**Digital angle finder: product brief**

**Who and why**
- Joiners and fitters copy corner angles to a saw or onto the work. A protractor is slow to read, and a sliding bevel gives no number.
- They want a hand tool that shows the angle, holds it while it is carried, and also serves as a rule.

**Use**
- Two measuring arms, 200 mm from pivot to tip, making a 400 mm rule when opened flat.
- Millimetre and inch scales, within 0.3 mm over an arm's length.
- Swings and reads through the full 360°; zero can be set anywhere.
- Reads to 0.1°, with an error of 0.3° at most. Digits at least 6 mm high.

**Feel and hold**
- Unlocked, the arms stay where they are put, yet move with less than 1.5 N at the tip.
- Locks by hand, without a tool, and then holds 1 N m between the arms. Locking must not shift the angle.

**Size and mass**
- Folded: within 240 x 40 x 28 mm, for a tool pocket.
- At most 200 g.

**Power**
- Replaceable cell of a kind sold in supermarkets, changed without a tool.
- If a child could swallow the cell, opening must take two movements at the same time.

**Environment**
- Workshops and dry sites, 0 to 40 °C, damp tool bags, wood dust. Not for rain or rinsing.

**Business**
- 20,000 a year.
- Factory cost of €9 at most, for a shop price near €35.

**Maker**
- A mid-sized hand-tool firm with moulding, machining, press work, heat treatment, grinding, finishing and assembly. Regular suppliers cover castings, extrusions, rubber, springs, electronics, plating, printing and standard hardware.

The designer's answer:

**1. What the brief comes down to**

- The lock must hold 1 N m, which is 5 N at the tip of a 200 mm arm. I allow the user a hard twist of 1 N m.
- An arm's weight gives up to about 0.07 N m at the pivot. The free drag must exceed that and, with that weight added when an arm is lifted, stay below 1.5 N x 0.2 m = 0.3 N m.
- A full circle means that nothing may stand in the swing of either arm.
- The 200 g limit falls mostly on the two arms.

**2. Two flat rules, one above the other**

Rules in one plane would put all edges level on the work, but they meet when folded and can't go round. So the lower rule passes under the upper one, with the instrument on top.

Each rule is 35 mm wide and 1.2 mm thick, in stainless 420 hardened to 48 HRC for damp bags and worn edges. One weighs 7,400 mm² x 1.2 mm x 0.00775 g/mm³, about 69 g. At 1.5 mm the pair would gain some 35 g and take the 180 g tool past 200 g.

The housing is 73 mm long and stays inside the upper rule's outline, so the measuring edges stay free.

**3. Constant drag, separate from the lock**

If the knob also set the drag, an open lock would leave the pivot loose. Instead, a wave washer between two greased thrust washers sits under a clip on the shaft. It always draws the rules onto a dry PVC ring, 33 mm outside and 21 mm inside.

At 70 N/mm, 0.38 mm of squeeze gives 27 N. With friction of 0.25 at a mean radius of 13.7 mm, that is 0.09 N m. The greased washers add about 27 N x 0.15 x 6.6 mm = 0.03 N m, which makes about 0.6 N at the tip. The wave washer's sizes suggest more force, 25 to 63 N over the tolerances. The stiffest units then drag 63 N x 4.4 mm / 200 mm = 1.4 N. Lifting an arm adds up to 0.35 N, which takes them over the limit, so the washer's force needs a narrower range. The slackest units still carry an arm, with 25 N x 4.4 mm = 0.11 N m.

**4. A lock that can't turn the rules**

A cam lever is quicker, but its short stroke would need adjusting as the ring wears. An M6 thread takes up wear by itself.

The knob presses a steel plate on the housing. The load goes down the round housing wall into the upper rule, while the shaft pulls the lower rule up against the ring.

- The knob's thrust face is 13 mm across and dry. It costs 0.25 x 5.0 = 1.25 mm of torque arm, and the thread about 0.8 mm. So 1 N m gives about 480 N.
- The ring then holds 480 x 0.25 x 0.0137 = 1.6 N m.
- The ring resists with 3.4 mm of arm, more than either the thread or the face can apply. The rules therefore stay put while the knob turns.
- A free-running face would leave only the thread's 0.8 mm, and 1 N m would clamp with 1,250 N. The shaft and housing carry the sensor's two halves, and that load would move them too close together.

The plate is 1.5 mm spring stainless. A plastic deck of that thickness, spanning to the wall by itself, would see well over 100 MPa in bending, against about 40 MPa for ABS. A 0.3 mm recess makes the plate bear only above the wall, at about 6 MPa on average.

The knob is 34 mm across its ribs, so 1 N m takes about 59 N at the rim.

**5. Reading the angle from copper**

A potentiometer with 0.5% linearity would err by 1.8° in 360°, and has a dead band. An optical disc needs a lamp that drains a small cell. A bought encoder module would take a large share of €9.

I use a capacitive sensor. Ten sine-shaped copper petals on a 24 mm rotor disc face a pattern etched into the main board, so its stationary half needs no separate piece. One petal spans 36°, so 0.1° is 1/360 of a cycle, which the controller (not drawn) interpolates.

The rotor's hub is pressed onto a knurl on the shaft, and the shaft is staked in a square hole in the lower rule. No gear or loose key adds backlash. The gap to the board is 0.3 mm.

**6. Cell, board and display in 11.5 mm**

Two AAA cells would give 3 V, but weigh about 23 g and take the tool to its 200 g limit. A CR2032 gives 3 V at 3 g and is 3.2 mm thick. It lies under the board, with the display above.

The digits are over 7 mm high, on a 27 x 15 mm glass. An elastomer strip connects glass and board without soldering.

The cell can be swallowed, so its tray has a hooked tab. The tab must be held aside by 0.8 mm while it is pushed in; then the tray draws out on the other side.

**7. Making 20,000 a year**

- **Rules:** blank and pierce soft, coin the ticks, countersink, harden, then grind the edges and the upper rule's bore. Coining forms 425 ticks in the press, where laser marking would trace each one. Hardening can lengthen the scale by 0.1 to 0.2 mm, so the punch is corrected from first articles.
- **Shaft:** turned brass, with a milled square, a tapped end and a staked tail.
- **Housing, knob, tray:** moulded ABS with draft. The housing's side openings are notches in its lower edge, so the mould needs no slides.
- **Hub:** moulded nylon.
- **Keypad:** compression-moulded silicone with conductive pills laid in.
- **Cell contacts:** stamped phosphor bronze, nickel-plated.
- **Window, knob cap, friction ring, display pad:** die-cut sheet.
- **Friction plate:** blanked and tumbled.
- **Main board, rotor disc:** etched and routed glass-epoxy.
- **Earth spring:** coiled and nickel-plated.
- **Bought:** glass, connector strip, cell, washers, clip, contact pills, M6 nut and screws.

**8. Putting it together**

1. Solder the contacts and earth spring to the board; stick on the display pad.
2. Bond the window in the housing. Lay in glass, strip and keypad, then fix the board with seven screws.
3. Stake the shaft in the lower rule and bond on the friction ring. Add the upper rule, washers and clip.
4. Bond the disc to its hub and press both onto the shaft. The tool stops on the upper rule, which sets the sensor gap.
5. Pass the shaft through board and housing. Drive three screws from below with the rules opened flat, so that the lower rule covers none.
6. Push in the tray with its cell.
7. Bond the friction plate and leave its top clean and dry. Fit knob, stop screw and cap.
8. Zero, and check against angle standards.

**9. Check against the brief**

| Target | Verdict |
|---|---|
| 200 mm arms, 400 mm flat | Length met, 2 x 200 mm, though one rule lies 1.7 mm higher than the other. Not yet one rule to read: each millimetre scale counts from its own tip, the inches from 17.5 mm off the pivot. The punches must make both scales run on across the pivot |
| Scales within 0.3 mm | Not yet met: the ticks have no figures. The punches must add them before release, and their place beside the housing has to be worked out, as at most 4.5 mm of the rule shows there and the millimetre ticks fill it. The length is to be tested after hardening |
| 360° swing | Met; the housing screws lie flush. Reading all round, from any zero, needs a controller that counts the ten cycles, still to be worked out |
| 0.1° reading, 0.3° error | To be tested; the petal pattern's share is estimated at 0.03° |
| Digits 6 mm | Met, over 7 mm |
| Stays put, moves below 1.5 N | Stays put by calculation, 0.11 N m against 0.07 N m. The stiffest units miss 1.5 N, with 1.4 N of drag and 0.35 N of weight, until the wave washer is changed; the ring's friction is to be measured |
| Lock holds 1 N m | Met by calculation, 1.6 N m; 1.2 N m if the knob's face has friction of 0.4. What a lasting lock loses as the ABS wall creeps is to be tested |
| Locking doesn't shift the angle | Met for the rules by the torque balance; the reading is to be tested |
| 240 x 40 x 28 mm | Met: 217.5 x 35 x 25.4 mm with the knob open |
| 200 g | Met by calculation, 180 g |
| Cell changed without a tool | Met: a fingertip works the tab, 1.1 mm proud, and a nail draws the tray out by its face |
| Two movements at once | Not yet met; a deft finger might join them, so no child-safety standard is claimed. Before release the tray needs a second catch at its face, held open by the other hand while the tab is pushed; its room has to be worked out and the pair tested |
| Dust and damp | Rules are stainless; there are no seals, so both are to be tested, as are drag and display at 0 and 40 °C |
| €9 | Not costed, so parts and labour must be priced before release; coined scales, the etched sensor and the slide-free housing mould serve it |

The model doesn't have the changes due before release: it still has separate scales without figures, a tray with only one catch, and the wave washer, sensor gap and knob described here.

**Weak spots still open**

- Tolerances put the sensor gap at 0.15 to 0.45 mm. A hard lock closes it by an estimated 0.14 mm, which leaves almost nothing in the worst unit. The gap must grow; the room for it above the clip has to be worked out.
- Oil on the knob's face would raise the clamp and close the gap further, at 1,250 N by some 0.36 mm, which is all of it. The knob needs a device that limits the clamp.
- Forcing the knob back hard could loosen the stop screw, despite its locking patch. Its thread should be bonded as well.
- The board bows under the connector strip, so the middle display contacts have the least squeeze. How much of the 0.4 mm they keep has to be worked out. All segments need checking on first articles.
- The keys lie close to the knob. They stand 1.3 mm proud and their pills hang 0.5 mm above the board, which leaves 0.8 mm for the rubber's own give, still to be measured.

design.py (build123d, millimetres) builds the pieces and their assembly, and ends with product, the parts list, where each made piece names the folder of its shop programs. Its other words: bodies: what moves as one, the first standing still; joins: how the copies of a body hold; joints: a tree, each at 0 in the pose drawn; after: joints that move first; holds_by: the pair that keeps a setting, or hand, or load; flexible: thin and springy; stops: copies that meet at the end of a range; order: each copy with the way it comes from, and how far; show: about six seconds of the product at work; stands: false if it is held, hung or bolted down; comes_out: pulls right out; bends: pressed aside as the other moves; limbs: a latch, tab or flap that bends as part of its piece; yearly: how many are made in a year; spec: the ratings, loads, sizes and flows of such a product.

FILE: design.py
"""Digital angle finder: two steel rules on one pivot, with a capacitive encoder and a lock knob."""
from math import cos, radians, sin, sqrt, tan

from build123d import *


OPENING = 41.2  # degrees between the rules
DRAFT, CORE_DRAFT = 1, 0.6
ON_Z, UP, DOWN = (Align.CENTER, Align.CENTER, Align.MIN), (0, 0, 1), (0, 0, -1)

# Rules; the pivot is at x = y = 0
RULE_L, RULE_W = 200, 35
RULE_T = 1.2
HANG_D, HANG_X = 4, 10 - RULE_L
TICK_W = 0.2
MM_TICKS = {10: 7.7, 5: 6.2, 1: 4.7}  # every n-th tick: its length
INCH_TICKS = {32: 9.5, 16: 8, 8: 6.5, 2: 5, 1: 3.5}
INCH_STEP, INCHES, INCH_ZERO = 25.4 / 32, 7, -RULE_W / 2

# Pivot: a wave washer under a clip draws the rules onto the friction ring, whatever the knob does, so the shaft has no end play
PIVOT_D, PIVOT_PLAY = 10, 0.03
SQUARE_AF, TAIL_PLAY, STAKE_D, STAKE_ANGLE = 8, 0.1, 10.5, 118  # the shaft's square tail and its seat
RING_D, RING_BORE, RING_T = 33, 21, 0.5  # it runs dry, and gives a drag of 0.6 N at the tip
WASHER_D, SHIM_T = 16, 1  # DIN 988 10 x 16, greased, one on each side of the wave washer
WAVE_BORE, WAVE_T, WAVE_FREE, WAVE_SQUEEZE = 10.2, 0.2, 1.23, 0.38  # 27 N at 70 N/mm
CLIP_D, CLIP_OUTER, CLIP_T, CLIP_MOUTH, CLIP_PLAY, CLIP_LAND = 6, 12, 0.7, 5.3, 0.05, 1.2  # DIN 6799 6, its groove and the plain land beyond it
KNURL_D, KNURL_L = 7, 3.3  # seat of the rotor's hub
THREAD_D, THREAD_PITCH, THREAD_SPARE, RELIEF_D, RELIEF_L = 6, 1, 0.6, 4.6, 1.6  # M6
LOCK_TRAVEL = 0.5  # half a turn back the knob meets its stop, clear of the plate
SHAFT_CHAMFER, THREAD_CHAMFER = 0.3, 0.6
STOP_D, STOP_PITCH, STOP_L, STOP_HEAD_D, STOP_HEAD_H = 3, 0.5, 5, 8, 1.8  # DIN 921 M3
STOP_TAP_L, STOP_DRILL_L = 6, 7
PLATE_D, PLATE_T = 32.6, 1.5  # degreased: the knob runs dry on it
UPPER_Z, WAVE_H = RULE_T + RING_T, WAVE_FREE - WAVE_SQUEEZE
BASE_Z = UPPER_Z + RULE_T  # the heights in the housing count from here
CLIP_Z = BASE_Z + 2 * SHIM_T + WAVE_H

# Housing
TAIL_X, TAIL_BOW, BODY_W, CORNER_R, EDGE_R = -56, 1.3, 26, 3.5, 2.2
ROUND_R, STEP_R = 17, 17.5
BODY_H, DECK_H, SEAT_R, SEAT_H, WALL = 11.5, 10.3, 15.3, 0.3, 1.5
ROOF_Z, CEILING_Z = BODY_H - WALL, DECK_H - WALL
STUB_ANGLES = (133, 145)  # inside the body the round wall runs on up to the board's waist
STUB = [((ROUND_R - WALL / 2) * cos(radians(a)), (ROUND_R - WALL / 2) * sin(radians(a))) for a in STUB_ANGLES]
SHAFT_HOLE_D, WINDOW_T, RIB_T = THREAD_D + 0.3, 0.5, 1
PANEL_X, PANEL_L, PANEL_W, PANEL_R = -36.8, 29.2, 14.6, 2
VIEW_X, VIEW_L, VIEW_W = -37.5, 24.6, 11.4
SCREW_D, PILOT_D, CLEAR_D, BOSS_D, SINK_D = 1.6, 1.3, 1.8, 3.3, 3.2
BOARD_SCREW_L, CASE_SCREW_L, SCREW_PITCH, SCREW_HEAD_D = 4, 6, 0.64, 3
TAIL_SCREW_X, TAIL_SCREW_Y, PEG = -54.1, 3, (-17.5, 10.2)
CASE_SCREWS = [(TAIL_SCREW_X, TAIL_SCREW_Y), (TAIL_SCREW_X, -TAIL_SCREW_Y), (PEG[0], -PEG[1])]
PEG_D, PEG_H, PEG_HOLE_D = 2.6, 1, 2.8  # a hollow peg places the housing on the rule
DISPLAY_SCREWS = [(x, y) for x in (-49.8, -24.5) for y in (-9.3, 9.3)]
STATOR_SCREW_R, STATOR_ANGLES = 13.8, (0, 120, 240)  # three screws hold the board round the rotor
STATOR_SCREWS = [(STATOR_SCREW_R * cos(radians(a)), STATOR_SCREW_R * sin(radians(a))) for a in STATOR_ANGLES]
BOARD_SCREWS = DISPLAY_SCREWS + STATOR_SCREWS

# Knob
KNOB_R, KNOB_EDGE_R, GRIP_RIBS, GRIP_H, GRIP_R, CAP_D = 16.7, 3, 84, 6, 0.45, 20
KNOB_H, KNOB_HUB_R, THRUST_R, KNOB_LIFT, CAP_T = 9.8, 7.3, 6.5, 0.4, 0.5
NUT_AF, NUT_H, NUT_Z = 10, 5.2, 1.2  # ISO 4032 M6, moulded in right above the thrust face
PLATE_Z = BASE_Z + DECK_H
KNOB_Z = PLATE_Z + PLATE_T + KNOB_LIFT
JOURNAL_TOP = CLIP_Z - CLIP_PLAY
KNURL_TOP, THREAD_Z, SHAFT_H = CLIP_Z + CLIP_T + CLIP_LAND + KNURL_L, KNOB_Z + NUT_Z - THREAD_SPARE, KNOB_Z + NUT_Z + NUT_H + LOCK_TRAVEL

# Board and encoder
BOARD_Z, BOARD_T, BOARD_R, BOARD_W, BOARD_X = 5.8, 0.8, 15, 22.4, -52
WAIST_X, WAIST_W = -19.6, 16.3  # it passes between the housing's bosses
ROTOR_D, ROTOR_T = 24, 0.8
SENSOR_GAP = 0.3  # the tool that presses the rotor on bears on its face and stops on the upper rule
SECTORS, PHASES = 10, 4  # the rotor's sine-shaped petals, and the fingers that face each
RECEIVER_R, FINGER_R = (5.65, 7.05), (7.8, 11.4)
HUB_R, HUB_T, HUB_GRIP, NECK_D, NECK_AF, NECK_H, NECK_PLAY, NECK_ROOM = 9, 0.9, 0.06, 9.6, 8.9, 3, 0.1, 0.3
EARTH_X, EARTH_D, EARTH_WIRE, EARTH_FREE = -20, 2.5, 0.25, 7.8  # a spring ties the rules to the circuit's ground
BOARD_TOP, ROTOR_Z = BOARD_Z + BOARD_T, BOARD_Z - SENSOR_GAP - ROTOR_T

# Display and keys
LCD_L, LCD_W, LCD_T, LEDGE_W = 27, 15, 1.8, 1.6
LCD_PITCH, STRIP_T, STRIP_SQUEEZE, PAD_L, PAD_W, PAD_R, PAD_T = 2, 1.4, 0.4, 22, 2, 0.5, 2.2
STRIP_Y, PAD_Y, LCD_Z = (LCD_W - LEDGE_W) / 2, (PAD_W - LCD_W) / 2, ROOF_Z - LCD_T
DIGIT_X, DIGIT_STEP, DIGIT_W, DIGIT_H, DIGIT_BAR = -8.6, 4.85, 2.8, 7.3, 0.6
BUTTON_ARC, BUTTON_R = [(-19.8, 0.5), (-21.4, 4), (-18.6, 7.4)], 0.7
PILL_X, PILL_Y, PILL_D, PILL_T, BUTTON_TRAVEL, BUTTON_PROUD = -20.2, 3.8, 1.8, 0.4, 0.5, 1.3
MAT_X, MAT_L, MAT_W, MAT_T, DOME_H, VENT_W, VENT_H, BUTTON_PLAY = -20, 7.4, 16.4, 1, 1.5, 1, 0.3, 0.2
MAT_SQUEEZE, LCD_PLAY = 0.1, 0.15

# Cell, tray and contacts
CELL_X = -40.9
CELL_D, CELL_H, CAN_H, POLE_D, CELL_PLAY = 20, 3.2, 2.9, 17.6, 0.25  # CR2032
TRAY_W, TAB_W, TAB_OUT = 22.6, 5, 1.1
CELL_Z, TRAY_WALL, TRAY_H, FACE_T, FACE_H, TAB_H, TRAY_PLAY = 1.2, 1, 3.2, 1.1, 4.4, 1.9, 0.2
SIDE_START, SIDE_LEAD, CRADLE_W, SHOULDER_W, SLIT_W, NAIL_W, NAIL_Z = -6, 0.5, 12, 15, 1.4, 8, 2.6
ARM_T, ARM_ROOT, ARM_TIP, BARB, BARB_L, BARB_ANGLE = 1.1, 0, 11.3, 1, 2.4, 45
HOOK, HOOK_PLAY, TONGUE_W = 0.8, 0.15, 1.8  # against children, the tab frees the tray only if it is held aside while it is pushed
TONGUE_X, TONGUE_ROOT, FLARE_L, FLARE_ANGLE = (HOOK - TAB_W) / 2, 3, 1.1, 30
GUIDE_X, GUIDE_Y = (TRAY_W + RIB_T) / 2 + TRAY_PLAY, 8.8  # ribs at the tray's sides
CONTACT_T, CONTACT_R = 0.3, 0.6
LEAF_W, LEAF_Y, LEAF_HEEL, LEAF_FOOT, LEAF_TIP = 3, 8.7, 0.9, 3, 1.2
LEAF_SLOPE, LEAF_LIFT, LEAF_FREE = 6, 40, 4  # the leaf is bent LEAF_FREE further than it sits
BLADE_L, BLADE_W, BLADE_TIP, BLADE_PRESS = 10, 1.8, -1.5, 0.7  # the can bends the blade back by BLADE_PRESS and by its lean
BLADE_KNEE, BLADE_LEAN, KNEE_R = 5, 3, 1.2  # its end leans toward the cell, so that it presses on the smallest one too (IEC 60086: 19.7)
LEG_W, RAIL_H, RAIL_SLIT, FOOT_W, FOOT_GAP = 3, 1.5, 0.4, 2.1, 0.6
PIN_W, PIN_H, PIN_HOLE_D, FAR_PIN = 0.8, 1.5, 1.1, -4.6
LEG_Y, NEAR_PIN = BLADE_PRESS - CELL_D / 2 - CONTACT_T / 2, BLADE_L + LEG_W - PIN_W / 2
FOOT_X = (FAR_PIN + PIN_W / 2 + FOOT_GAP, NEAR_PIN - PIN_W / 2 - FOOT_GAP)
PLUS_PINS, MINUS_PIN = [(CELL_X + x, LEG_Y) for x in (FAR_PIN, NEAR_PIN)], (CELL_X, LEAF_Y + LEAF_HEEL - CONTACT_T)
LEAF_ARM = (BOARD_Z - CONTACT_T - CELL_Z - CELL_H + 0.05) / sin(radians(LEAF_SLOPE))


def tick_length(lengths, n):
    return next(length for every, length in lengths.items() if n % every == 0)


def hub_neck(play=0):
    with BuildSketch() as section:
        Circle((NECK_D - play) / 2)
        Rectangle(NECK_D + 1, NECK_AF - play, mode=Mode.INTERSECT)
        fillet(section.vertices(), 1)
    return section.sketch


def square_tail(play=0):
    with BuildSketch() as section:
        Circle((PIVOT_D - PIVOT_PLAY + play) / 2)
        Rectangle(SQUARE_AF + play, SQUARE_AF + play, mode=Mode.INTERSECT)
    return section.sketch


def rule_outline():
    with BuildSketch() as outline:
        Rectangle(RULE_L, RULE_W, align=(Align.MAX, Align.CENTER))
        Circle(RULE_W / 2)
        with Locations((HANG_X, 0)):
            Circle(HANG_D / 2, mode=Mode.SUBTRACT)
    return outline.sketch


def graduations(metric_side):
    """Millimetres from the tip along one edge, 32nds of an inch along the other; each tick runs out through its edge."""
    ticks = [(n - RULE_L, metric_side, tick_length(MM_TICKS, n)) for n in range(1, RULE_L + 1)]
    ticks += [(INCH_ZERO - n * INCH_STEP, -metric_side, tick_length(INCH_TICKS, n)) for n in range(32 * INCHES + 1)]
    flank = TICK_W / sqrt(2)
    return [Pos(x, side * RULE_W / 2, RULE_T) * Box(flank, 2 * length, flank, rotation=(0, 45, 0), mode=Mode.PRIVATE) for x, side, length in ticks]


def make_upper_rule():
    with BuildPart() as rule:
        extrude(rule_outline(), RULE_T)
        Hole(PIVOT_D / 2)
        with Locations(PEG):
            Hole(PEG_HOLE_D / 2)
        with Locations(*[Location((x, y, 0), (180, 0, 0)) for x, y in CASE_SCREWS]):
            CounterSinkHole(CLEAR_D / 2, SINK_D / 2, counter_sink_angle=90)
        add(graduations(1), mode=Mode.SUBTRACT, clean=False)
    return rule.part


def stake_head():
    """What the shaft's tail fills when it is staked: the square hole and its countersink."""
    with BuildPart() as head:
        extrude(square_tail(TAIL_PLAY), RULE_T)
        Cone(STAKE_D / 2, SQUARE_AF / 2, (STAKE_D - SQUARE_AF) / 2 / tan(radians(STAKE_ANGLE / 2)), align=ON_Z)
    return head.part


def make_lower_rule():
    with BuildPart() as rule:
        extrude(rule_outline(), RULE_T)
        add(stake_head(), mode=Mode.SUBTRACT)
        add(graduations(-1), mode=Mode.SUBTRACT, clean=False)
    return rule.part


def make_pivot_shaft(tail=None):
    """As staked; with `tail`, the blank with a plain tail of that length."""
    with BuildPart() as shaft:
        for d, start, end, edge in ((PIVOT_D - PIVOT_PLAY, RULE_T, JOURNAL_TOP, SHAFT_CHAMFER), (KNURL_D, JOURNAL_TOP, KNURL_TOP, SHAFT_CHAMFER),
                                    (THREAD_D, KNURL_TOP, SHAFT_H, THREAD_CHAMFER)):
            with Locations((0, 0, start)):
                Cylinder(d / 2, end - start, align=ON_Z)
            chamfer(shaft.edges().sort_by(Axis.Z)[-1], edge)
        with BuildSketch(Plane.XZ):  # the clip's groove and the thread's relief
            for d, top, width in ((CLIP_D, CLIP_Z + CLIP_T, CLIP_T + CLIP_PLAY), (RELIEF_D, THREAD_Z, RELIEF_L)):
                with Locations((d / 2, top)):
                    Rectangle(PIVOT_D, width, align=(Align.MIN, Align.MAX))
        revolve(axis=Axis.Z, mode=Mode.SUBTRACT)
        with Locations((0, 0, SHAFT_H)):
            CounterBoreHole((STOP_D - STOP_PITCH) / 2, STOP_D / 2, STOP_TAP_L, STOP_DRILL_L)
        if tail:
            extrude(Pos(0, 0, RULE_T) * square_tail(), -tail)
        else:
            add(stake_head())
    return shaft.part


def make_friction_ring():
    with BuildPart() as ring:
        Cylinder(RING_D / 2, RING_T, align=ON_Z)
        Hole(RING_BORE / 2)
    return ring.part


def make_friction_plate():
    """It lies fast on the housing, and carries the knob's thrust out to the wall."""
    with BuildPart() as plate:
        Cylinder(PLATE_D / 2, PLATE_T, align=ON_Z)
        Hole(SHAFT_HOLE_D / 2)
    return plate.part


def body_outline(inset=0):
    with BuildSketch() as outline:
        with BuildLine():
            tail = ThreePointArc((TAIL_X + TAIL_BOW, BODY_W / 2), (TAIL_X, 0), (TAIL_X + TAIL_BOW, -BODY_W / 2))
            Polyline(tail @ 1, (0, -BODY_W / 2), (0, BODY_W / 2), tail @ 0)
        make_face()
        fillet(outline.vertices().group_by(Axis.X)[0], CORNER_R)
        if inset:
            offset(amount=-inset)
    return outline.sketch


def button_outlines(grow=0):
    with BuildSketch() as buttons:
        with BuildLine():
            arc = ThreePointArc(*BUTTON_ARC)
            Line(arc @ 1, arc @ 0)
        make_face()
        fillet(buttons.vertices(), BUTTON_R)
        if grow:
            offset(amount=grow)
        mirror(about=Plane.XZ)
    return buttons.sketch


def stator_slots(width):
    """A slot from each screw round the stator outward."""
    with BuildSketch() as slots:
        for x, y in STATOR_SCREWS:
            SlotCenterPoint((1.2 * x, 1.2 * y), (x, y), width)
    return slots.sketch


def housing_form():
    """The housing's outside: the display body, stepped down round the knob, and the round end."""
    with BuildPart() as form:
        extrude(body_outline(), BODY_H, taper=DRAFT)
        fillet(form.edges().group_by(Axis.Z)[-1], EDGE_R)
        with BuildSketch(Plane.XY.offset(DECK_H)):
            Circle(STEP_R)
        extrude(amount=BODY_H, taper=-DRAFT, mode=Mode.SUBTRACT)
        with BuildSketch():
            Circle(ROUND_R)
        extrude(amount=DECK_H, taper=DRAFT)
        with BuildSketch(Plane.XY.offset(DECK_H)):  # the friction plate bears only right above the wall, which is open toward the display
            Circle(STEP_R)
            Rectangle(STEP_R, 2 * STUB[1][1], align=(Align.MAX, Align.CENTER), mode=Mode.INTERSECT)
            Circle(SEAT_R)
        extrude(amount=-SEAT_H, mode=Mode.SUBTRACT)
    return form.part


def housing_hollow():
    """The room inside, less its bosses and ribs"""
    with BuildPart() as hollow:
        extrude(body_outline(WALL), ROOF_Z, taper=DRAFT)
        fillet(hollow.edges().group_by(Axis.Z)[-1], EDGE_R - WALL)
        with Locations((0, 0, CEILING_Z)):
            Cone(STEP_R, STEP_R + WALL - 0.2, WALL - 0.2, align=ON_Z, mode=Mode.SUBTRACT)
        with Locations((0, 0, DECK_H - 0.2)):
            Cylinder(STEP_R + WALL - 0.2, BODY_H, align=ON_Z, mode=Mode.SUBTRACT)
        with BuildSketch():
            Circle(ROUND_R - WALL)
        extrude(amount=CEILING_Z, taper=DRAFT)
        for screws, z in (([*CASE_SCREWS, PEG], 0), (DISPLAY_SCREWS, BOARD_TOP)):  # bosses, each run into its wall
            with BuildSketch(Plane.XY.offset(z)):
                for x, y in screws:
                    SlotCenterPoint((x, y * 1.2) if x > BOARD_X else (x - 1, y), (x, y), BOSS_D)
            extrude(amount=BODY_H - z, taper=-DRAFT, mode=Mode.SUBTRACT)
        with BuildSketch(Plane.XY.offset(BOARD_TOP)):
            add(stator_slots(BOSS_D))
        extrude(amount=DECK_H - BOARD_TOP, taper=-DRAFT, mode=Mode.SUBTRACT)
        with BuildSketch():
            SlotCenterPoint(*STUB, WALL)
            mirror(about=Plane.XZ)
        extrude(amount=DECK_H, dir=UP, taper=-CORE_DRAFT, mode=Mode.SUBTRACT)
        with BuildSketch():  # the tray's guides: beside the tail's bosses a rib, and one that reaches round the barb from the far wall
            SlotCenterPoint((TAIL_X, GUIDE_Y), (CELL_X - GUIDE_X, GUIDE_Y), RIB_T)
            with Locations((CELL_X + GUIDE_X, GUIDE_Y)):
                SlotCenterPoint((BARB / 2, 0), (0, 0), RIB_T)
                SlotCenterPoint((BARB, BODY_W / 2 - GUIDE_Y), (BARB, 0), RIB_T)
        extrude(amount=BODY_H, taper=-CORE_DRAFT, mode=Mode.SUBTRACT)
        with BuildSketch(Plane.XY.offset(BOARD_TOP + MAT_T - MAT_SQUEEZE)):  # ribs that place glass and strip, and hold the keypad down
            with Locations(*[(VIEW_X - LCD_L / 2 - LCD_PLAY, y) for y in (STRIP_Y, TAIL_SCREW_Y, -TAIL_SCREW_Y)]):
                Rectangle(-TAIL_X, RIB_T + 0.3, align=(Align.MAX, Align.CENTER))
            with Locations((VIEW_X + LCD_L / 2 + LCD_PLAY, 0), (MAT_X + MAT_L / 2 - RIB_T, 0)):
                Rectangle(RIB_T, LCD_W + 3, align=(Align.MIN, Align.CENTER))
        extrude(amount=BODY_H, mode=Mode.SUBTRACT)
    return hollow.part


def make_housing():
    with BuildPart() as housing:
        add(housing_form())
        add(housing_hollow(), mode=Mode.SUBTRACT)
        Hole(SHAFT_HOLE_D / 2)
        with BuildSketch(Plane.XY.offset(BODY_H)):
            with Locations((PANEL_X, 0)):
                RectangleRounded(PANEL_L + 0.2, PANEL_W + 0.2, PANEL_R + 0.1)
        extrude(amount=-WINDOW_T, mode=Mode.SUBTRACT)
        with BuildSketch(Plane.XY.offset(BODY_H)):
            with Locations((VIEW_X, 0)):
                RectangleRounded(VIEW_L, VIEW_W, 0.3)
            add(button_outlines(BUTTON_PLAY))
        extrude(amount=-WALL, mode=Mode.SUBTRACT)
        with BuildSketch():  # notch for the tray's face
            with Locations((CELL_X, BODY_W / 2)):
                Rectangle(TRAY_W + 2 * TRAY_PLAY, 3 * WALL)
        extrude(amount=FACE_H + TRAY_PLAY, taper=DRAFT, mode=Mode.SUBTRACT)
        with BuildSketch():  # notch for the tab, flared inside; the hook catches on its edge
            with Locations((CELL_X + 1.5 * HOOK, -BODY_W / 2)):
                Rectangle(TAB_W + HOOK, 2 * WALL)
                with Locations((0, WALL - FLARE_L)):
                    Trapezoid(TAB_W + HOOK + 2 * WALL * tan(radians(FLARE_ANGLE)), WALL, 90 - FLARE_ANGLE, rotation=180, align=(Align.CENTER, Align.MAX))
        extrude(amount=TAB_H + TRAY_PLAY, mode=Mode.SUBTRACT)
        with BuildSketch():
            with Locations(PEG):
                Circle(PEG_D / 2)
        extrude(amount=-PEG_H, taper=DRAFT)
        for screws, z, depth in ((CASE_SCREWS, 0, ROOF_Z), ([PEG], -PEG_H, ROOF_Z + PEG_H), (BOARD_SCREWS, BOARD_TOP, BOARD_SCREW_L - BOARD_T + 0.6)):  # cored holes
            with BuildSketch(Plane.XY.offset(z)):
                with Locations(*screws):
                    Circle(PILOT_D / 2)
            extrude(amount=depth, taper=CORE_DRAFT, mode=Mode.SUBTRACT)
    return housing.part


def make_window():
    """Its black border and legends are print."""
    with BuildPart() as window:
        with BuildSketch():
            RectangleRounded(PANEL_L, PANEL_W, PANEL_R)
        extrude(amount=WINDOW_T)
    return window.part

def make_knob():
    lean, under_cap = tan(radians(DRAFT)), KNOB_H - CAP_T - WALL
    with BuildPart() as knob:
        Cone(KNOB_R, KNOB_R - KNOB_H * lean, KNOB_H, align=ON_Z)
        fillet(knob.edges().sort_by(Axis.Z)[-1], KNOB_EDGE_R)
        with BuildSketch(Plane.XZ) as hollow:
            Polygon((KNOB_HUB_R, 0), (KNOB_R - WALL, 0), (KNOB_R - WALL - (KNOB_H - WALL) * lean, KNOB_H - WALL), (CAP_D / 2 + 2.4, KNOB_H - WALL),
                    (CAP_D / 2 + 1, under_cap), (KNOB_HUB_R + 0.15, under_cap), align=None)
            fillet(hollow.vertices().group_by(Axis.Y)[-1].sort_by(Axis.X)[-1], KNOB_EDGE_R - WALL)
            fillet(hollow.vertices().filter_by_position(Axis.Y, under_cap - 0.1, under_cap + 0.1), 0.8)
        revolve(axis=Axis.Z, mode=Mode.SUBTRACT)
        with Locations((0, 0, -KNOB_LIFT)):  # only this face bears on the plate; its friction limits the clamp, which lifts the rotor toward the board
            Cylinder(THRUST_R, KNOB_LIFT, align=ON_Z)
        with PolarLocations(KNOB_R - 0.1, GRIP_RIBS):
            Cone(GRIP_R, GRIP_R - GRIP_H * lean, GRIP_H, align=ON_Z)
        with Locations((0, 0, KNOB_H)):
            Hole(CAP_D / 2 + 0.1, CAP_T)
        Hole(SHAFT_HOLE_D / 2)
        add(Pos(0, 0, NUT_Z) * nut_blank(), mode=Mode.SUBTRACT)
        with BuildSketch(Plane.XY.offset(NUT_Z + NUT_H)):  # well for the stop screw's head
            Circle(STOP_HEAD_D / 2 + 0.4)
        extrude(amount=KNOB_H, taper=-3, mode=Mode.SUBTRACT)
    return knob.part


def make_knob_cap():
    with BuildPart() as cap:
        Cylinder(CAP_D / 2, CAP_T, align=ON_Z)
    return cap.part


def make_rotor_hub():
    """Pressed onto the shaft's knurl; it touches nothing that stands still."""
    with BuildPart() as hub:
        Cylinder(HUB_R, HUB_T, align=ON_Z)
        extrude(Pos(0, 0, HUB_T) * hub_neck(NECK_PLAY), NECK_H)
        Hole((KNURL_D - HUB_GRIP) / 2)
    return hub.part


def make_rotor_disc():
    with BuildPart() as disc:
        Cylinder(ROTOR_D / 2, ROTOR_T, align=ON_Z)
        extrude(hub_neck(), ROTOR_T, mode=Mode.SUBTRACT)
    return disc.part


def board_outline():
    with BuildSketch() as outline:
        with Locations((BOARD_X, 0)):
            Rectangle(WAIST_X - BOARD_X, BOARD_W, align=(Align.MIN, Align.CENTER))
            Rectangle(-BOARD_X, WAIST_W, align=(Align.MIN, Align.CENTER))
        Circle(BOARD_R)
        with Locations((CELL_X + GUIDE_X + BARB / 2, GUIDE_Y - RIB_T / 2 - 0.35)):  # room for the tray's guide
            Rectangle(2 * RIB_T + BARB, BODY_W, align=(Align.CENTER, Align.MIN), mode=Mode.SUBTRACT)
        fillet(outline.vertices().filter_by_position(Axis.X, BOARD_X, -1), 0.8)
        add(stator_slots(CLEAR_D), mode=Mode.SUBTRACT)
        Circle(NECK_D / 2 + NECK_ROOM, mode=Mode.SUBTRACT)
    return outline.sketch


def make_main_board():
    with BuildPart() as board:
        extrude(board_outline(), BOARD_T)
        with Locations(*DISPLAY_SCREWS):
            Hole(CLEAR_D / 2)
        with Locations(*PLUS_PINS, MINUS_PIN):
            Hole(PIN_HOLE_D / 2)
    return board.part


def keypad_domes():
    """The hollows under the keys, which leave the webs that return them, and the groove that vents them."""
    with BuildPart() as domes:
        extrude(button_outlines(0.6), DOME_H, dir=UP, taper=22)
        with Locations((PILL_X, 0)):
            Box(VENT_W, MAT_W, VENT_H, align=ON_Z)
    return domes.part


def make_keypad():
    with BuildPart() as keypad:
        with BuildSketch():
            with Locations((MAT_X, 0)):
                RectangleRounded(MAT_L, MAT_W, 1.5)
        extrude(amount=MAT_T)
        for outline in button_outlines().faces():
            extrude(outline, BODY_H + BUTTON_PROUD - BOARD_TOP, dir=UP)
        fillet(keypad.edges().group_by(Axis.Z)[-1], 0.5)
        extrude(Pos(0, 0, MAT_T) * button_outlines(0.85), DOME_H - 0.3, dir=UP, taper=33)
        add(keypad_domes(), mode=Mode.SUBTRACT)
        with Locations(*[(PILL_X, s * PILL_Y, BUTTON_TRAVEL + PILL_T) for s in (-1, 1)]):
            Cylinder(PILL_D / 2, DOME_H, align=ON_Z)
    return keypad.part


def make_battery_tray():
    side, inner, face_y, pocket_r = TRAY_W / 2, TRAY_W / 2 - ARM_T, BODY_W / 2 - FACE_T, CELL_D / 2 + CELL_PLAY
    crest, wall_y, hook_y = ARM_TIP - (BARB - 0.1) / tan(radians(BARB_ANGLE)), WALL - BODY_W / 2, -BODY_W / 2 - HOOK_PLAY
    left, right, half = TONGUE_X - TONGUE_W / 2, TONGUE_X + TONGUE_W / 2, TAB_W / 2
    with BuildPart() as tray:
        with BuildSketch():  # floor, slit beside the arms
            with Locations((0, -CELL_PLAY)):
                Circle(side - 0.2)
            with Locations((0, SIDE_START)):
                Rectangle(2 * inner, face_y + FACE_T / 2 - SIDE_START, align=(Align.CENTER, Align.MIN))
            with Locations(*[(s * side, ARM_ROOT) for s in (-1, 1)]):
                Rectangle(2 * (ARM_T + SLIT_W), BODY_W, align=(Align.CENTER, Align.MIN), mode=Mode.SUBTRACT)
        extrude(amount=CELL_Z)
        with BuildSketch():  # side walls with a lead-in, which run out into two sprung arms with ramped barbs
            Polygon((inner - SIDE_LEAD, SIDE_START), (side - SIDE_LEAD, SIDE_START), (side, SIDE_START + BARB_L), (side, ARM_TIP - BARB_L), (side + BARB, crest - 0.2),
                    (side + BARB, crest), (side + 0.1, ARM_TIP), (inner, ARM_TIP), (inner, SIDE_START + BARB_L), align=None)
            mirror(about=Plane.YZ)
        extrude(amount=TRAY_H, dir=UP)
        with BuildSketch():  # face, and the cradle behind the cell
            with Locations((0, -CELL_PLAY)):
                Circle(pocket_r + TRAY_WALL)
                Circle(pocket_r, mode=Mode.SUBTRACT)
            Rectangle(CRADLE_W, BODY_W, align=(Align.CENTER, Align.MIN), mode=Mode.INTERSECT)
            with Locations((0, face_y)):
                Rectangle(TRAY_W, FACE_T, align=(Align.CENTER, Align.MIN))
        extrude(amount=FACE_H, taper=DRAFT / 2)
        with Locations((0, face_y + FACE_T / 2, NAIL_Z)):  # a nail hooks over the face here
            Box(NAIL_W, 2 * TRAY_WALL, FACE_H, align=ON_Z, mode=Mode.SUBTRACT)
        with BuildSketch():  # shoulders that stop the tray and draw the cell out
            Rectangle(SHOULDER_W, -wall_y - 0.03, align=(Align.CENTER, Align.MAX))
            with Locations((0, -CELL_PLAY)):
                Circle(pocket_r, mode=Mode.SUBTRACT)
        extrude(amount=TAB_H)
        with BuildSketch():  # room for the tongue
            with Locations((left - SLIT_W, TONGUE_ROOT)):
                Rectangle(half - left + 2 * SLIT_W, BODY_W, align=(Align.MIN, Align.MAX))
        extrude(amount=TAB_H, mode=Mode.SUBTRACT)
        with BuildSketch():  # the tongue lies in line with its hook, so that a pull doesn't bend it free
            Polygon((left, TONGUE_ROOT), (left, wall_y + TRAY_PLAY), (half, wall_y + TRAY_PLAY), (half, wall_y + 1), (right, wall_y + 3), (right, TONGUE_ROOT), align=None)
        extrude(amount=TRAY_WALL)
        with BuildSketch():  # tab, with the hook on its left
            Polygon((HOOK + TRAY_PLAY - half, wall_y + 1), (HOOK + TRAY_PLAY - half, hook_y), (-half, hook_y), (-half, hook_y - 0.2), (HOOK - half, -BODY_W / 2 - TAB_OUT),
                    (half - HOOK, -BODY_W / 2 - TAB_OUT), (half, hook_y - 0.2), (half, wall_y + 1), align=None)
        extrude(amount=TAB_H)
    return tray.part


def rim_contact_corners(top, tip=BLADE_TIP):
    """The blade that springs on the cell's can, its leg, and a rail with a pin at each end; between the pins the metal reaches up to `top`."""
    bend, blade, far, near = -CONTACT_R - CONTACT_T, -RAIL_H - RAIL_SLIT, FAR_PIN - PIN_W / 2, NEAR_PIN + PIN_W / 2
    fingers = [(near, near - PIN_W, PIN_H), (FOOT_X[1], FOOT_X[0], top), (far + PIN_W, far, PIN_H)]
    comb = [corner for a, b, z in fingers for corner in ((a, bend), (a, z), (b, z), (b, bend))]
    return [(far, -RAIL_H), (BLADE_L, -RAIL_H), (BLADE_L, blade), (tip, blade), (tip, blade - BLADE_W), (near, blade - BLADE_W), *comb[1:-1]]


def make_rim_contact():
    """Its pins lie on both sides of where the cell presses, and its foot, soldered flat under the board, keeps it upright."""
    root = CONTACT_T / 2 - RAIL_H
    with BuildPart() as contact:
        with BuildSketch(Plane.XZ):
            Polygon(*rim_contact_corners(root, BLADE_KNEE + KNEE_R), align=None)
        extrude(amount=CONTACT_T / 2, both=True)
        with BuildSketch(Plane.XY.offset(-RAIL_H - RAIL_SLIT)):
            with BuildLine():
                FilletPolyline((BLADE_L, 0), (BLADE_KNEE, 0), (BLADE_TIP, (BLADE_KNEE - BLADE_TIP) * tan(radians(BLADE_LEAN))), radius=KNEE_R + CONTACT_T / 2)
            trace(line_width=CONTACT_T)
        extrude(amount=BLADE_W, dir=DOWN)
        with BuildSketch(Plane.YZ.offset(FOOT_X[0])):
            with BuildLine():
                FilletPolyline((0, root), (0, -CONTACT_T / 2), (FOOT_W, -CONTACT_T / 2), radius=CONTACT_R + CONTACT_T / 2)
            trace(line_width=CONTACT_T)
        extrude(amount=FOOT_X[1] - FOOT_X[0], dir=(1, 0, 0))
    return contact.part


def make_face_contact():
    """A pin through the board, a foot soldered under it, and the leaf that springs on the cell's face."""
    slope, lift, mid = radians(LEAF_SLOPE), radians(LEAF_LIFT - LEAF_SLOPE), -CONTACT_T / 2
    knee = (-LEAF_FOOT - LEAF_ARM * cos(slope), mid - LEAF_ARM * sin(slope))
    tip = (knee[0] - LEAF_TIP * cos(lift), knee[1] + LEAF_TIP * sin(lift))
    with BuildPart() as contact:
        with BuildSketch(Plane.YZ):
            with BuildLine():
                FilletPolyline((LEAF_HEEL, PIN_H), (LEAF_HEEL, mid), (-LEAF_FOOT, mid), knee, tip, radius=CONTACT_R + CONTACT_T / 2)
            trace(line_width=CONTACT_T)
        extrude(amount=LEAF_W / 2, both=True)
        with GridLocations(PIN_W + LEAF_W, 0, 2, 1):
            Box(LEAF_W, LEAF_W, 4 * PIN_H, align=(Align.CENTER, Align.MIN, Align.CENTER), mode=Mode.SUBTRACT)
    return contact.part


def make_earth_spring():
    with BuildPart() as spring:
        Cylinder(EARTH_D / 2, BOARD_Z, align=ON_Z)
        Hole(EARTH_D / 2 - EARTH_WIRE)
    return spring.part


def make_display_pad():
    with BuildPart() as pad:
        with BuildSketch():
            RectangleRounded(PAD_L, PAD_W, PAD_R)
        extrude(amount=PAD_T)
    return pad.part


# Bought parts
def make_wave_washer():
    wave = (WAVE_H - WAVE_T) / 2
    turns = [radians(a) for a in range(0, 360, 10)]
    rims = [Edge.make_spline([(d / 2 * cos(a), d / 2 * sin(a), wave + wave * cos(3 * a)) for a in turns], periodic=True) for d in (WAVE_BORE, WASHER_D)]
    with BuildPart() as washer:
        extrude(Face.make_surface_from_curves(*rims), amount=WAVE_T, dir=UP)
    return washer.part


def make_thrust_washer():
    with BuildPart() as washer:
        Cylinder(WASHER_D / 2, SHIM_T, align=ON_Z)
        Hole(PIVOT_D / 2 + 0.03)
    return washer.part


def make_clip():
    with BuildPart() as clip:
        with BuildSketch():
            Circle(CLIP_OUTER / 2)
            Circle(CLIP_D / 2, mode=Mode.SUBTRACT)
            Rectangle(CLIP_OUTER, CLIP_MOUTH, align=(Align.MIN, Align.CENTER), mode=Mode.SUBTRACT)
        extrude(amount=CLIP_T)
    return clip.part


def nut_blank():
    flat, edge = NUT_AF / 2, tan(radians(30))
    with BuildPart() as nut:
        with BuildSketch(Plane.XZ):
            Polygon((0, 0), (flat - 0.1, 0), (flat + 0.9, edge), (flat + 0.9, NUT_H - edge), (flat - 0.1, NUT_H), (0, NUT_H), align=None)
        revolve(axis=Axis.Z)
        with BuildSketch():
            RegularPolygon(flat, 6, major_radius=False)
        extrude(amount=NUT_H, mode=Mode.INTERSECT)
    return nut.part


def make_knob_insert():
    with BuildPart() as nut:
        add(nut_blank())
        Hole(THREAD_D / 2)
    return nut.part


def make_screw(d, length, head, top):
    """`head` is its half section from the shank outward; the cross recess is in the face at `top`."""
    with BuildPart() as screw:
        with BuildSketch(Plane.XZ):
            Polygon((0, -length), (0.3 * d, -length), (d / 2, 0.2 * d - length), *head, (0, top), align=None)
        revolve(axis=Axis.Z)
        with Locations(*[Location((0, 0, top), (0, 0, a)) for a in (0, 90)]):
            Box(d, 0.22 * d, 0.5 * d, mode=Mode.SUBTRACT)
    return screw.part


def make_stop_screw():
    with BuildPart() as screw:
        Cylinder(STOP_HEAD_D / 2, STOP_HEAD_H, align=ON_Z)
        Cylinder(STOP_D / 2, STOP_L, align=(Align.CENTER, Align.CENTER, Align.MAX))
        with Locations((0, 0, STOP_HEAD_H)):
            Box(2 * STOP_HEAD_D, 0.8, STOP_HEAD_H, mode=Mode.SUBTRACT)
    return screw.part


def make_lcd_glass():
    with BuildPart() as glass:
        Box(LCD_L, LCD_W, LCD_T, align=ON_Z)
        with Locations((0, STRIP_Y)):  # the front plate's contact ledge
            Box(LCD_L, LEDGE_W, LCD_T / 2, align=ON_Z, mode=Mode.SUBTRACT)
    return glass.part


def make_lcd_segments():
    bars = dict(a=(0, 2), b=(1, 1), c=(1, -1), d=(0, -2), e=(-1, -1), f=(-1, 1), g=(0, 0))
    with BuildPart() as segments:
        with BuildSketch(Plane.XY.offset(LCD_T)):
            for n, lit in enumerate(("abcdef", "bcfg", "bc", "abdeg")):
                for u, v in (bars[name] for name in lit):
                    with Locations((DIGIT_X + n * DIGIT_STEP + u * DIGIT_W / 2 + v * 0.12, v * DIGIT_H / 4)):
                        SlotOverall(DIGIT_H / 2 - 0.4 if u else DIGIT_W - 0.5, DIGIT_BAR, rotation=86 if u else 0)
            with Locations((DIGIT_X + 2.43 * DIGIT_STEP, -DIGIT_H / 2 - 0.1)):
                Circle(0.4)
            with Locations((DIGIT_X + 3.55 * DIGIT_STEP, DIGIT_H / 2)):
                Circle(0.55)
                Circle(0.3, mode=Mode.SUBTRACT)
        extrude(amount=0.05)
    return segments.part


def make_connector_strip():
    with BuildPart() as strip:
        Box(LCD_L, STRIP_T, LCD_Z + LCD_T / 2 - BOARD_TOP + STRIP_SQUEEZE, align=ON_Z)
    return strip.part


def make_cell():
    """The can is plus, the smaller face on top is minus; the seal between them is left out"""
    with BuildPart() as cell:
        Cylinder(CELL_D / 2, CAN_H, align=ON_Z)
        fillet(cell.edges(), 0.4)
        Cylinder(POLE_D / 2, CELL_H, align=ON_Z)
    return cell.part


def make_carbon_pill():
    with BuildPart() as pill:
        Cylinder(PILL_D / 2, PILL_T, align=ON_Z)
    return pill.part


if __name__ == "__main__":
    blade, base = Rot(0, 0, -OPENING), Pos(0, 0, BASE_Z)
    head_r, sunk = SCREW_HEAD_D / 2, (SINK_D - SCREW_HEAD_D) / 2
    board_screw = make_screw(SCREW_D, BOARD_SCREW_L, [(SCREW_D / 2, 0), (head_r, 0), (head_r, 0.6), (head_r - 0.5, 1.1)], 1.1)
    case_screw = make_screw(SCREW_D, CASE_SCREW_L, [(SCREW_D / 2, SCREW_D / 2 - head_r), (head_r, 0)], 0)
    pill, shim = make_carbon_pill(), make_thrust_washer()
    assembly = Compound(children=[
        Pos(0, 0, UPPER_Z) * make_upper_rule(),  # Upper rule-1
        blade * make_lower_rule(),  # Lower rule-1
        blade * make_pivot_shaft(),  # Pivot shaft-1
        Pos(0, 0, RULE_T) * make_friction_ring(),  # Friction ring-1
        *[Pos(0, 0, z) * shim for z in (BASE_Z, CLIP_Z - SHIM_T)],  # Thrust washer
        base * Pos(0, 0, SHIM_T) * make_wave_washer(),  # Wave washer-1
        Pos(0, 0, CLIP_Z) * make_clip(),  # Clip-1
        base * make_housing(),  # Housing-1
        base * Pos(PANEL_X, 0, BODY_H - WINDOW_T) * make_window(),  # Window-1
        base * Pos(VIEW_X, 0, LCD_Z) * make_lcd_glass(),  # LCD glass-1
        base * Pos(VIEW_X, 0, LCD_Z) * make_lcd_segments(),  # LCD segments-1
        base * Pos(VIEW_X, STRIP_Y, BOARD_TOP) * make_connector_strip(),  # Connector strip-1
        base * Pos(VIEW_X, PAD_Y, BOARD_TOP) * make_display_pad(),  # Display pad-1
        base * Pos(0, 0, BOARD_TOP) * make_keypad(),  # Keypad-1
        *[base * Pos(PILL_X, s * PILL_Y, BOARD_TOP + BUTTON_TRAVEL) * pill for s in (1, -1)],  # Carbon pill
        base * Pos(0, 0, BOARD_Z) * make_main_board(),  # Main board-1
        base * Pos(CELL_X, LEG_Y, BOARD_Z) * make_rim_contact(),  # Rim contact-1
        base * Pos(CELL_X, LEAF_Y, BOARD_Z) * make_face_contact(),  # Face contact-1
        base * Pos(EARTH_X, 0) * make_earth_spring(),  # Earth spring-1
        *[base * Location((x, y, BOARD_Z), (180, 0, 0)) * board_screw for x, y in BOARD_SCREWS],  # Board screw
        *[Location((x, y, UPPER_Z + sunk), (180, 0, 0)) * case_screw for x, y in CASE_SCREWS],  # Housing screw
        base * blade * Pos(0, 0, ROTOR_Z - HUB_T) * make_rotor_hub(),  # Rotor hub-1
        base * blade * Pos(0, 0, ROTOR_Z) * make_rotor_disc(),  # Rotor disc-1
        base * Pos(CELL_X, 0) * make_battery_tray(),  # Battery tray-1
        base * Pos(CELL_X, 0, CELL_Z) * make_cell(),  # Cell-1
        Pos(0, 0, PLATE_Z) * make_friction_plate(),  # Friction plate-1
        Pos(0, 0, KNOB_Z) * make_knob(),  # Knob-1
        Pos(0, 0, KNOB_Z + NUT_Z) * make_knob_insert(),  # Knob insert-1
        blade * Pos(0, 0, SHAFT_H) * make_stop_screw(),  # Stop screw-1
        Pos(0, 0, KNOB_Z + KNOB_H - CAP_T) * make_knob_cap(),  # Knob cap-1
    ])

GREEN, LCD = "#07664c plastic", f"segment LCD glass 4 digits, 12 contacts at pitch {LCD_PITCH}, 27 x 15, 3 V"
UNLOCKED, ARM_BEND, TAB_BEND = 360 * LOCK_TRAVEL / THREAD_PITCH, 6.5, 4.1


def made(name, material, finish, **more):
    return {name: {"folder": name.lower().replace(" ", "_"), "material": material, "finish": finish, **more}}


def thread(d, pitch, start, length):
    return [{"male": True, "d": d, "pitch": pitch, "from": [0, 0, start], "to": [0, 0, -length]}]


def put(copies, way=DOWN, travel=25):
    return {"put": copies, "from": way, "travel": travel}


product = {
    "name": "Digital angle finder",
    "yearly": 20000,
    "pieces": {
        **made("Upper rule", "stainless steel 420", "stainless steel"),
        **made("Lower rule", "stainless steel 420", "stainless steel"),
        **made("Pivot shaft", "brass C260", "brass", set=True, threads=[
            {"male": True, "d": THREAD_D, "pitch": THREAD_PITCH, "from": [0, 0, THREAD_Z], "to": [0, 0, SHAFT_H]},
            {"male": False, "d": STOP_D, "pitch": STOP_PITCH, "from": [0, 0, SHAFT_H - STOP_TAP_L], "to": [0, 0, SHAFT_H]}]),
        **made("Friction plate", "stainless spring steel 301", "stainless steel"),
        **made("Friction ring", "PVC", "dark grey plastic"),
        **made("Housing", "ABS", GREEN),
        **made("Knob", "ABS", GREEN),
        **made("Knob cap", "ABS", GREEN),
        **made("Battery tray", "ABS", GREEN),
        **made("Window", "PC", "clear"),
        **made("Keypad", "silicone", "black rubber"),
        **made("Display pad", "foam", "black rubber"),

        **made("Rotor hub", "PA6", "white plastic"),
        **made("Rotor disc", "FR4", "green plastic"),
        **made("Main board", "FR4", "green plastic"),
        **made("Rim contact", "phosphor bronze", "nickel", flexible=True),
        **made("Face contact", "phosphor bronze", "nickel", flexible=True),
        **made("Earth spring", "spring steel", "nickel"),
        "Wave washer": {"bought": "wave spring washer 10 x 16 x 0.2, for 10 mm shaft, 30 N", "material": "spring steel", "finish": "bright steel", "grams": 0.187, "flexible": True},
        "Thrust washer": {"bought": "shim ring 10 x 16 x 1, steel, DIN 988", "material": "steel strip, cold rolled", "finish": "steel", "grams": 0.96},
        "Clip": {"bought": f"DIN6799 {CLIP_D}"},
        "LCD glass": {"bought": LCD, "material": "glass", "finish": "#b7c7a6 plastic", "grams": 1.7},
        "LCD segments": {"bought": LCD, "material": "polariser film", "finish": "#27332b plastic", "grams": 0.002},  # the lit segments, drawn as a part of the glass
        "Connector strip": {"bought": "elastomeric connector strip 27 x 2.9 x 1.4, pitch 0.18", "material": "silicone", "finish": "black rubber", "grams": 0.1},
        "Carbon pill": {"bought": "conductive rubber contact pill 1.8 x 0.4", "material": "silicone", "finish": "black rubber", "grams": 0.001},
        "Cell": {"bought": "coin cell CR2032, 3 V, 220 mAh", "material": "nickel-plated steel", "finish": "nickel", "grams": 3},
        "Knob insert": {"bought": f"ISO4032 M{THREAD_D}"},
        "Stop screw": {"bought": "large pan head screw DIN 921 M3 x 5, with locking patch", "material": "steel", "finish": "zinc steel", "grams": 0.9, "threads": thread(STOP_D, STOP_PITCH, 0, STOP_L)},
        "Board screw": {"bought": "pan head thread-forming screw 1.6 x 4", "material": "steel", "finish": "zinc steel", "grams": 0.1, "threads": thread(SCREW_D, -SCREW_PITCH, 0, BOARD_SCREW_L)},
        "Housing screw": {"bought": "countersunk thread-forming screw 1.6 x 6", "material": "steel", "finish": "zinc steel", "grams": 0.1, "threads": thread(SCREW_D, -SCREW_PITCH, -0.7, CASE_SCREW_L)},
    },
    "bodies": {
        "frame": ["Upper rule-1", "Housing-1"],
        "blade": ["Lower rule-1", "Pivot shaft-1", "Friction ring-1", "Wave washer-1", "Thrust washer-1", "Thrust washer-2", "Clip-1", "Rotor hub-1", "Rotor disc-1", "Stop screw-1"],
        "knob": ["Knob-1", "Knob insert-1", "Knob cap-1"],
        "tray": ["Battery tray-1", "Cell-1"],
    },
    "joins": [
        ["Knob-1", "Knob insert-1", "overmould"], ["Rotor hub-1", "Pivot shaft-1", "press"], ["Clip-1", "Pivot shaft-1", "snap"],
        ["Pivot shaft-1", "Lower rule-1", "stake"], ["Friction ring-1", "Lower rule-1", "glue"], ["Knob cap-1", "Knob-1", "glue"],
        ["Window-1", "Housing-1", "glue"], ["Friction plate-1", "Housing-1", "glue"], ["Display pad-1", "Main board-1", "glue"], ["Rotor disc-1", "Rotor hub-1", "glue"],
        ["Rim contact-1", "Main board-1", "solder"], ["Face contact-1", "Main board-1", "solder"], ["Earth spring-1", "Main board-1", "solder"],
        ["Keypad-1", "Carbon pill-1", "overmould"], ["Keypad-1", "Carbon pill-2", "overmould"], ["Cell-1", "Battery tray-1", "rests"],
    ],
    "joints": [
        {"name": "swing", "type": "hinge", "on": "frame", "moves": "blade", "at": [0, 0, UPPER_Z], "axis": DOWN, "after": {"lock": UNLOCKED}, "holds_by": ["Friction ring-1", "Upper rule-1"]},
        {"name": "lock", "type": "screw", "on": "blade", "moves": "knob", "at": [0, 0, KNOB_Z], "axis": UP, "pitch": THREAD_PITCH, "range": [0, UNLOCKED]},
        {"name": "tray", "type": "slide", "on": "frame", "moves": "tray", "at": [CELL_X, 0, BASE_Z + CELL_Z], "axis": [0, 1, 0], "range": [0, 28], "comes_out": True,
         "after": {"tab": TAB_BEND, "left arm": ARM_BEND, "right arm": ARM_BEND}, "holds_by": ["Battery tray-1", "Housing-1"]},
    ],
    "limbs": [
        *[{"name": name, "of": "Battery tray-1", "box": [[s * TRAY_W / 2 - 1.3, ARM_ROOT + 0.1, -1], [s * TRAY_W / 2 + 1.3, ARM_TIP + 0.3, FACE_H]],
           "at": [CELL_X + s * (TRAY_W - ARM_T) / 2, ARM_ROOT + 0.1, BASE_Z + TRAY_H / 2], "axis": [0, 0, s], "range": [0, ARM_BEND]} for name, s in (("left arm", -1), ("right arm", 1))],
        {"name": "tab", "of": "Battery tray-1", "box": [[TONGUE_X - TONGUE_W / 2 - 0.3, -BODY_W, -1], [TAB_W / 2 + 0.3, TONGUE_ROOT - 0.1, FACE_H]],
         "at": [CELL_X + TONGUE_X, TONGUE_ROOT - 0.1, BASE_Z + TRAY_WALL / 2], "axis": UP, "range": [0, TAB_BEND]},
        # Each key sinks straight down on its web
        *[{"name": name, "of": "Keypad-1", "box": [[PILL_X - 1.3, s * PILL_Y - 3.2, -1], [PILL_X + 1.5, s * PILL_Y + 3.2, BODY_H]], "with": [pill],
           "at": [PILL_X - 28, s * PILL_Y, BASE_Z + BOARD_TOP + MAT_T], "axis": [0, 1, 0], "range": [0, 1]} for name, s, pill in (("power key", 1, "Carbon pill-1"), ("zero key", -1, "Carbon pill-2"))],
    ],
    "stops": [
        {"joint": "lock", "at": 0, "between": ["Knob-1", "Friction plate-1"]},
        {"joint": "lock", "at": UNLOCKED, "between": ["Knob insert-1", "Stop screw-1"]},
        {"joint": "tray", "at": 0, "between": ["Battery tray-1", "Housing-1"]},
        {"joint": "power key", "at": 1, "between": ["Carbon pill-1", "Main board-1"]},
        {"joint": "zero key", "at": 1, "between": ["Carbon pill-2", "Main board-1"]},
    ],
    "bends": [["Rim contact-1", "Cell-1"], ["Face contact-1", "Cell-1"]],
    "order": [
        {"put": ["Housing-1"]}, put(["Window-1"], UP), put(["LCD glass-1", "LCD segments-1"]), put(["Connector strip-1"]),
        {"group": "keys", "steps": [{"put": ["Keypad-1"]}, put(["Carbon pill-1", "Carbon pill-2"])]}, put(["@keys"]),  # the pills are laid in the mould
        {"group": "board", "steps": [{"put": ["Main board-1"]}, put(["Rim contact-1", "Face contact-1", "Earth spring-1"]), put(["Display pad-1"], UP)]}, put(["@board"]),
        put([f"Board screw-{n + 1}" for n in range(len(BOARD_SCREWS))]),
        {"group": "pivot", "steps": [
            {"put": ["Lower rule-1"]}, *[put([copy], UP) for copy in ("Pivot shaft-1", "Friction ring-1", "Upper rule-1", "Thrust washer-1", "Wave washer-1", "Thrust washer-2")],
            put(["Clip-1"], [-1, 0, 0]), {"group": "rotor", "steps": [{"put": ["Rotor hub-1"]}, put(["Rotor disc-1"], UP)]}, put(["@rotor"], UP)]},
        put(["@pivot"]), put([f"Housing screw-{n + 1}" for n in range(len(CASE_SCREWS))]),
        {"group": "cell", "steps": [{"put": ["Battery tray-1"]}, put(["Cell-1"], UP)]}, put(["@cell"], [0, 1, 0], 35),
        put(["Friction plate-1"], UP),
        {"group": "knob", "steps": [{"put": ["Knob insert-1"]}, put(["Knob-1"], UP)]}, put(["@knob"], UP),  # the nut is laid in the mould
        put(["Stop screw-1"], UP), put(["Knob cap-1"], UP),
    ],
    "show": [
        {"move": {"power key": 1}, "seconds": 0.3}, {"move": {"power key": 0, "lock": UNLOCKED}, "seconds": 0.7},
        {"move": {"swing": -OPENING}, "seconds": 0.8}, {"move": {"zero key": 1}, "seconds": 0.3}, {"move": {"zero key": 0}, "seconds": 0.2},
        {"move": {"swing": 180 - OPENING}, "seconds": 2}, {"move": {"swing": 90 - OPENING}, "seconds": 1}, {"move": {"lock": 0}, "seconds": 0.7},
    ],
    "stands": False,  # it is held in the hand
    "spec": {"volts": 3, "grams": 180, "loads": [{"joint": "lock", "newton_metres": 1}, {"joint": "swing", "newton_metres": 1}]},
}
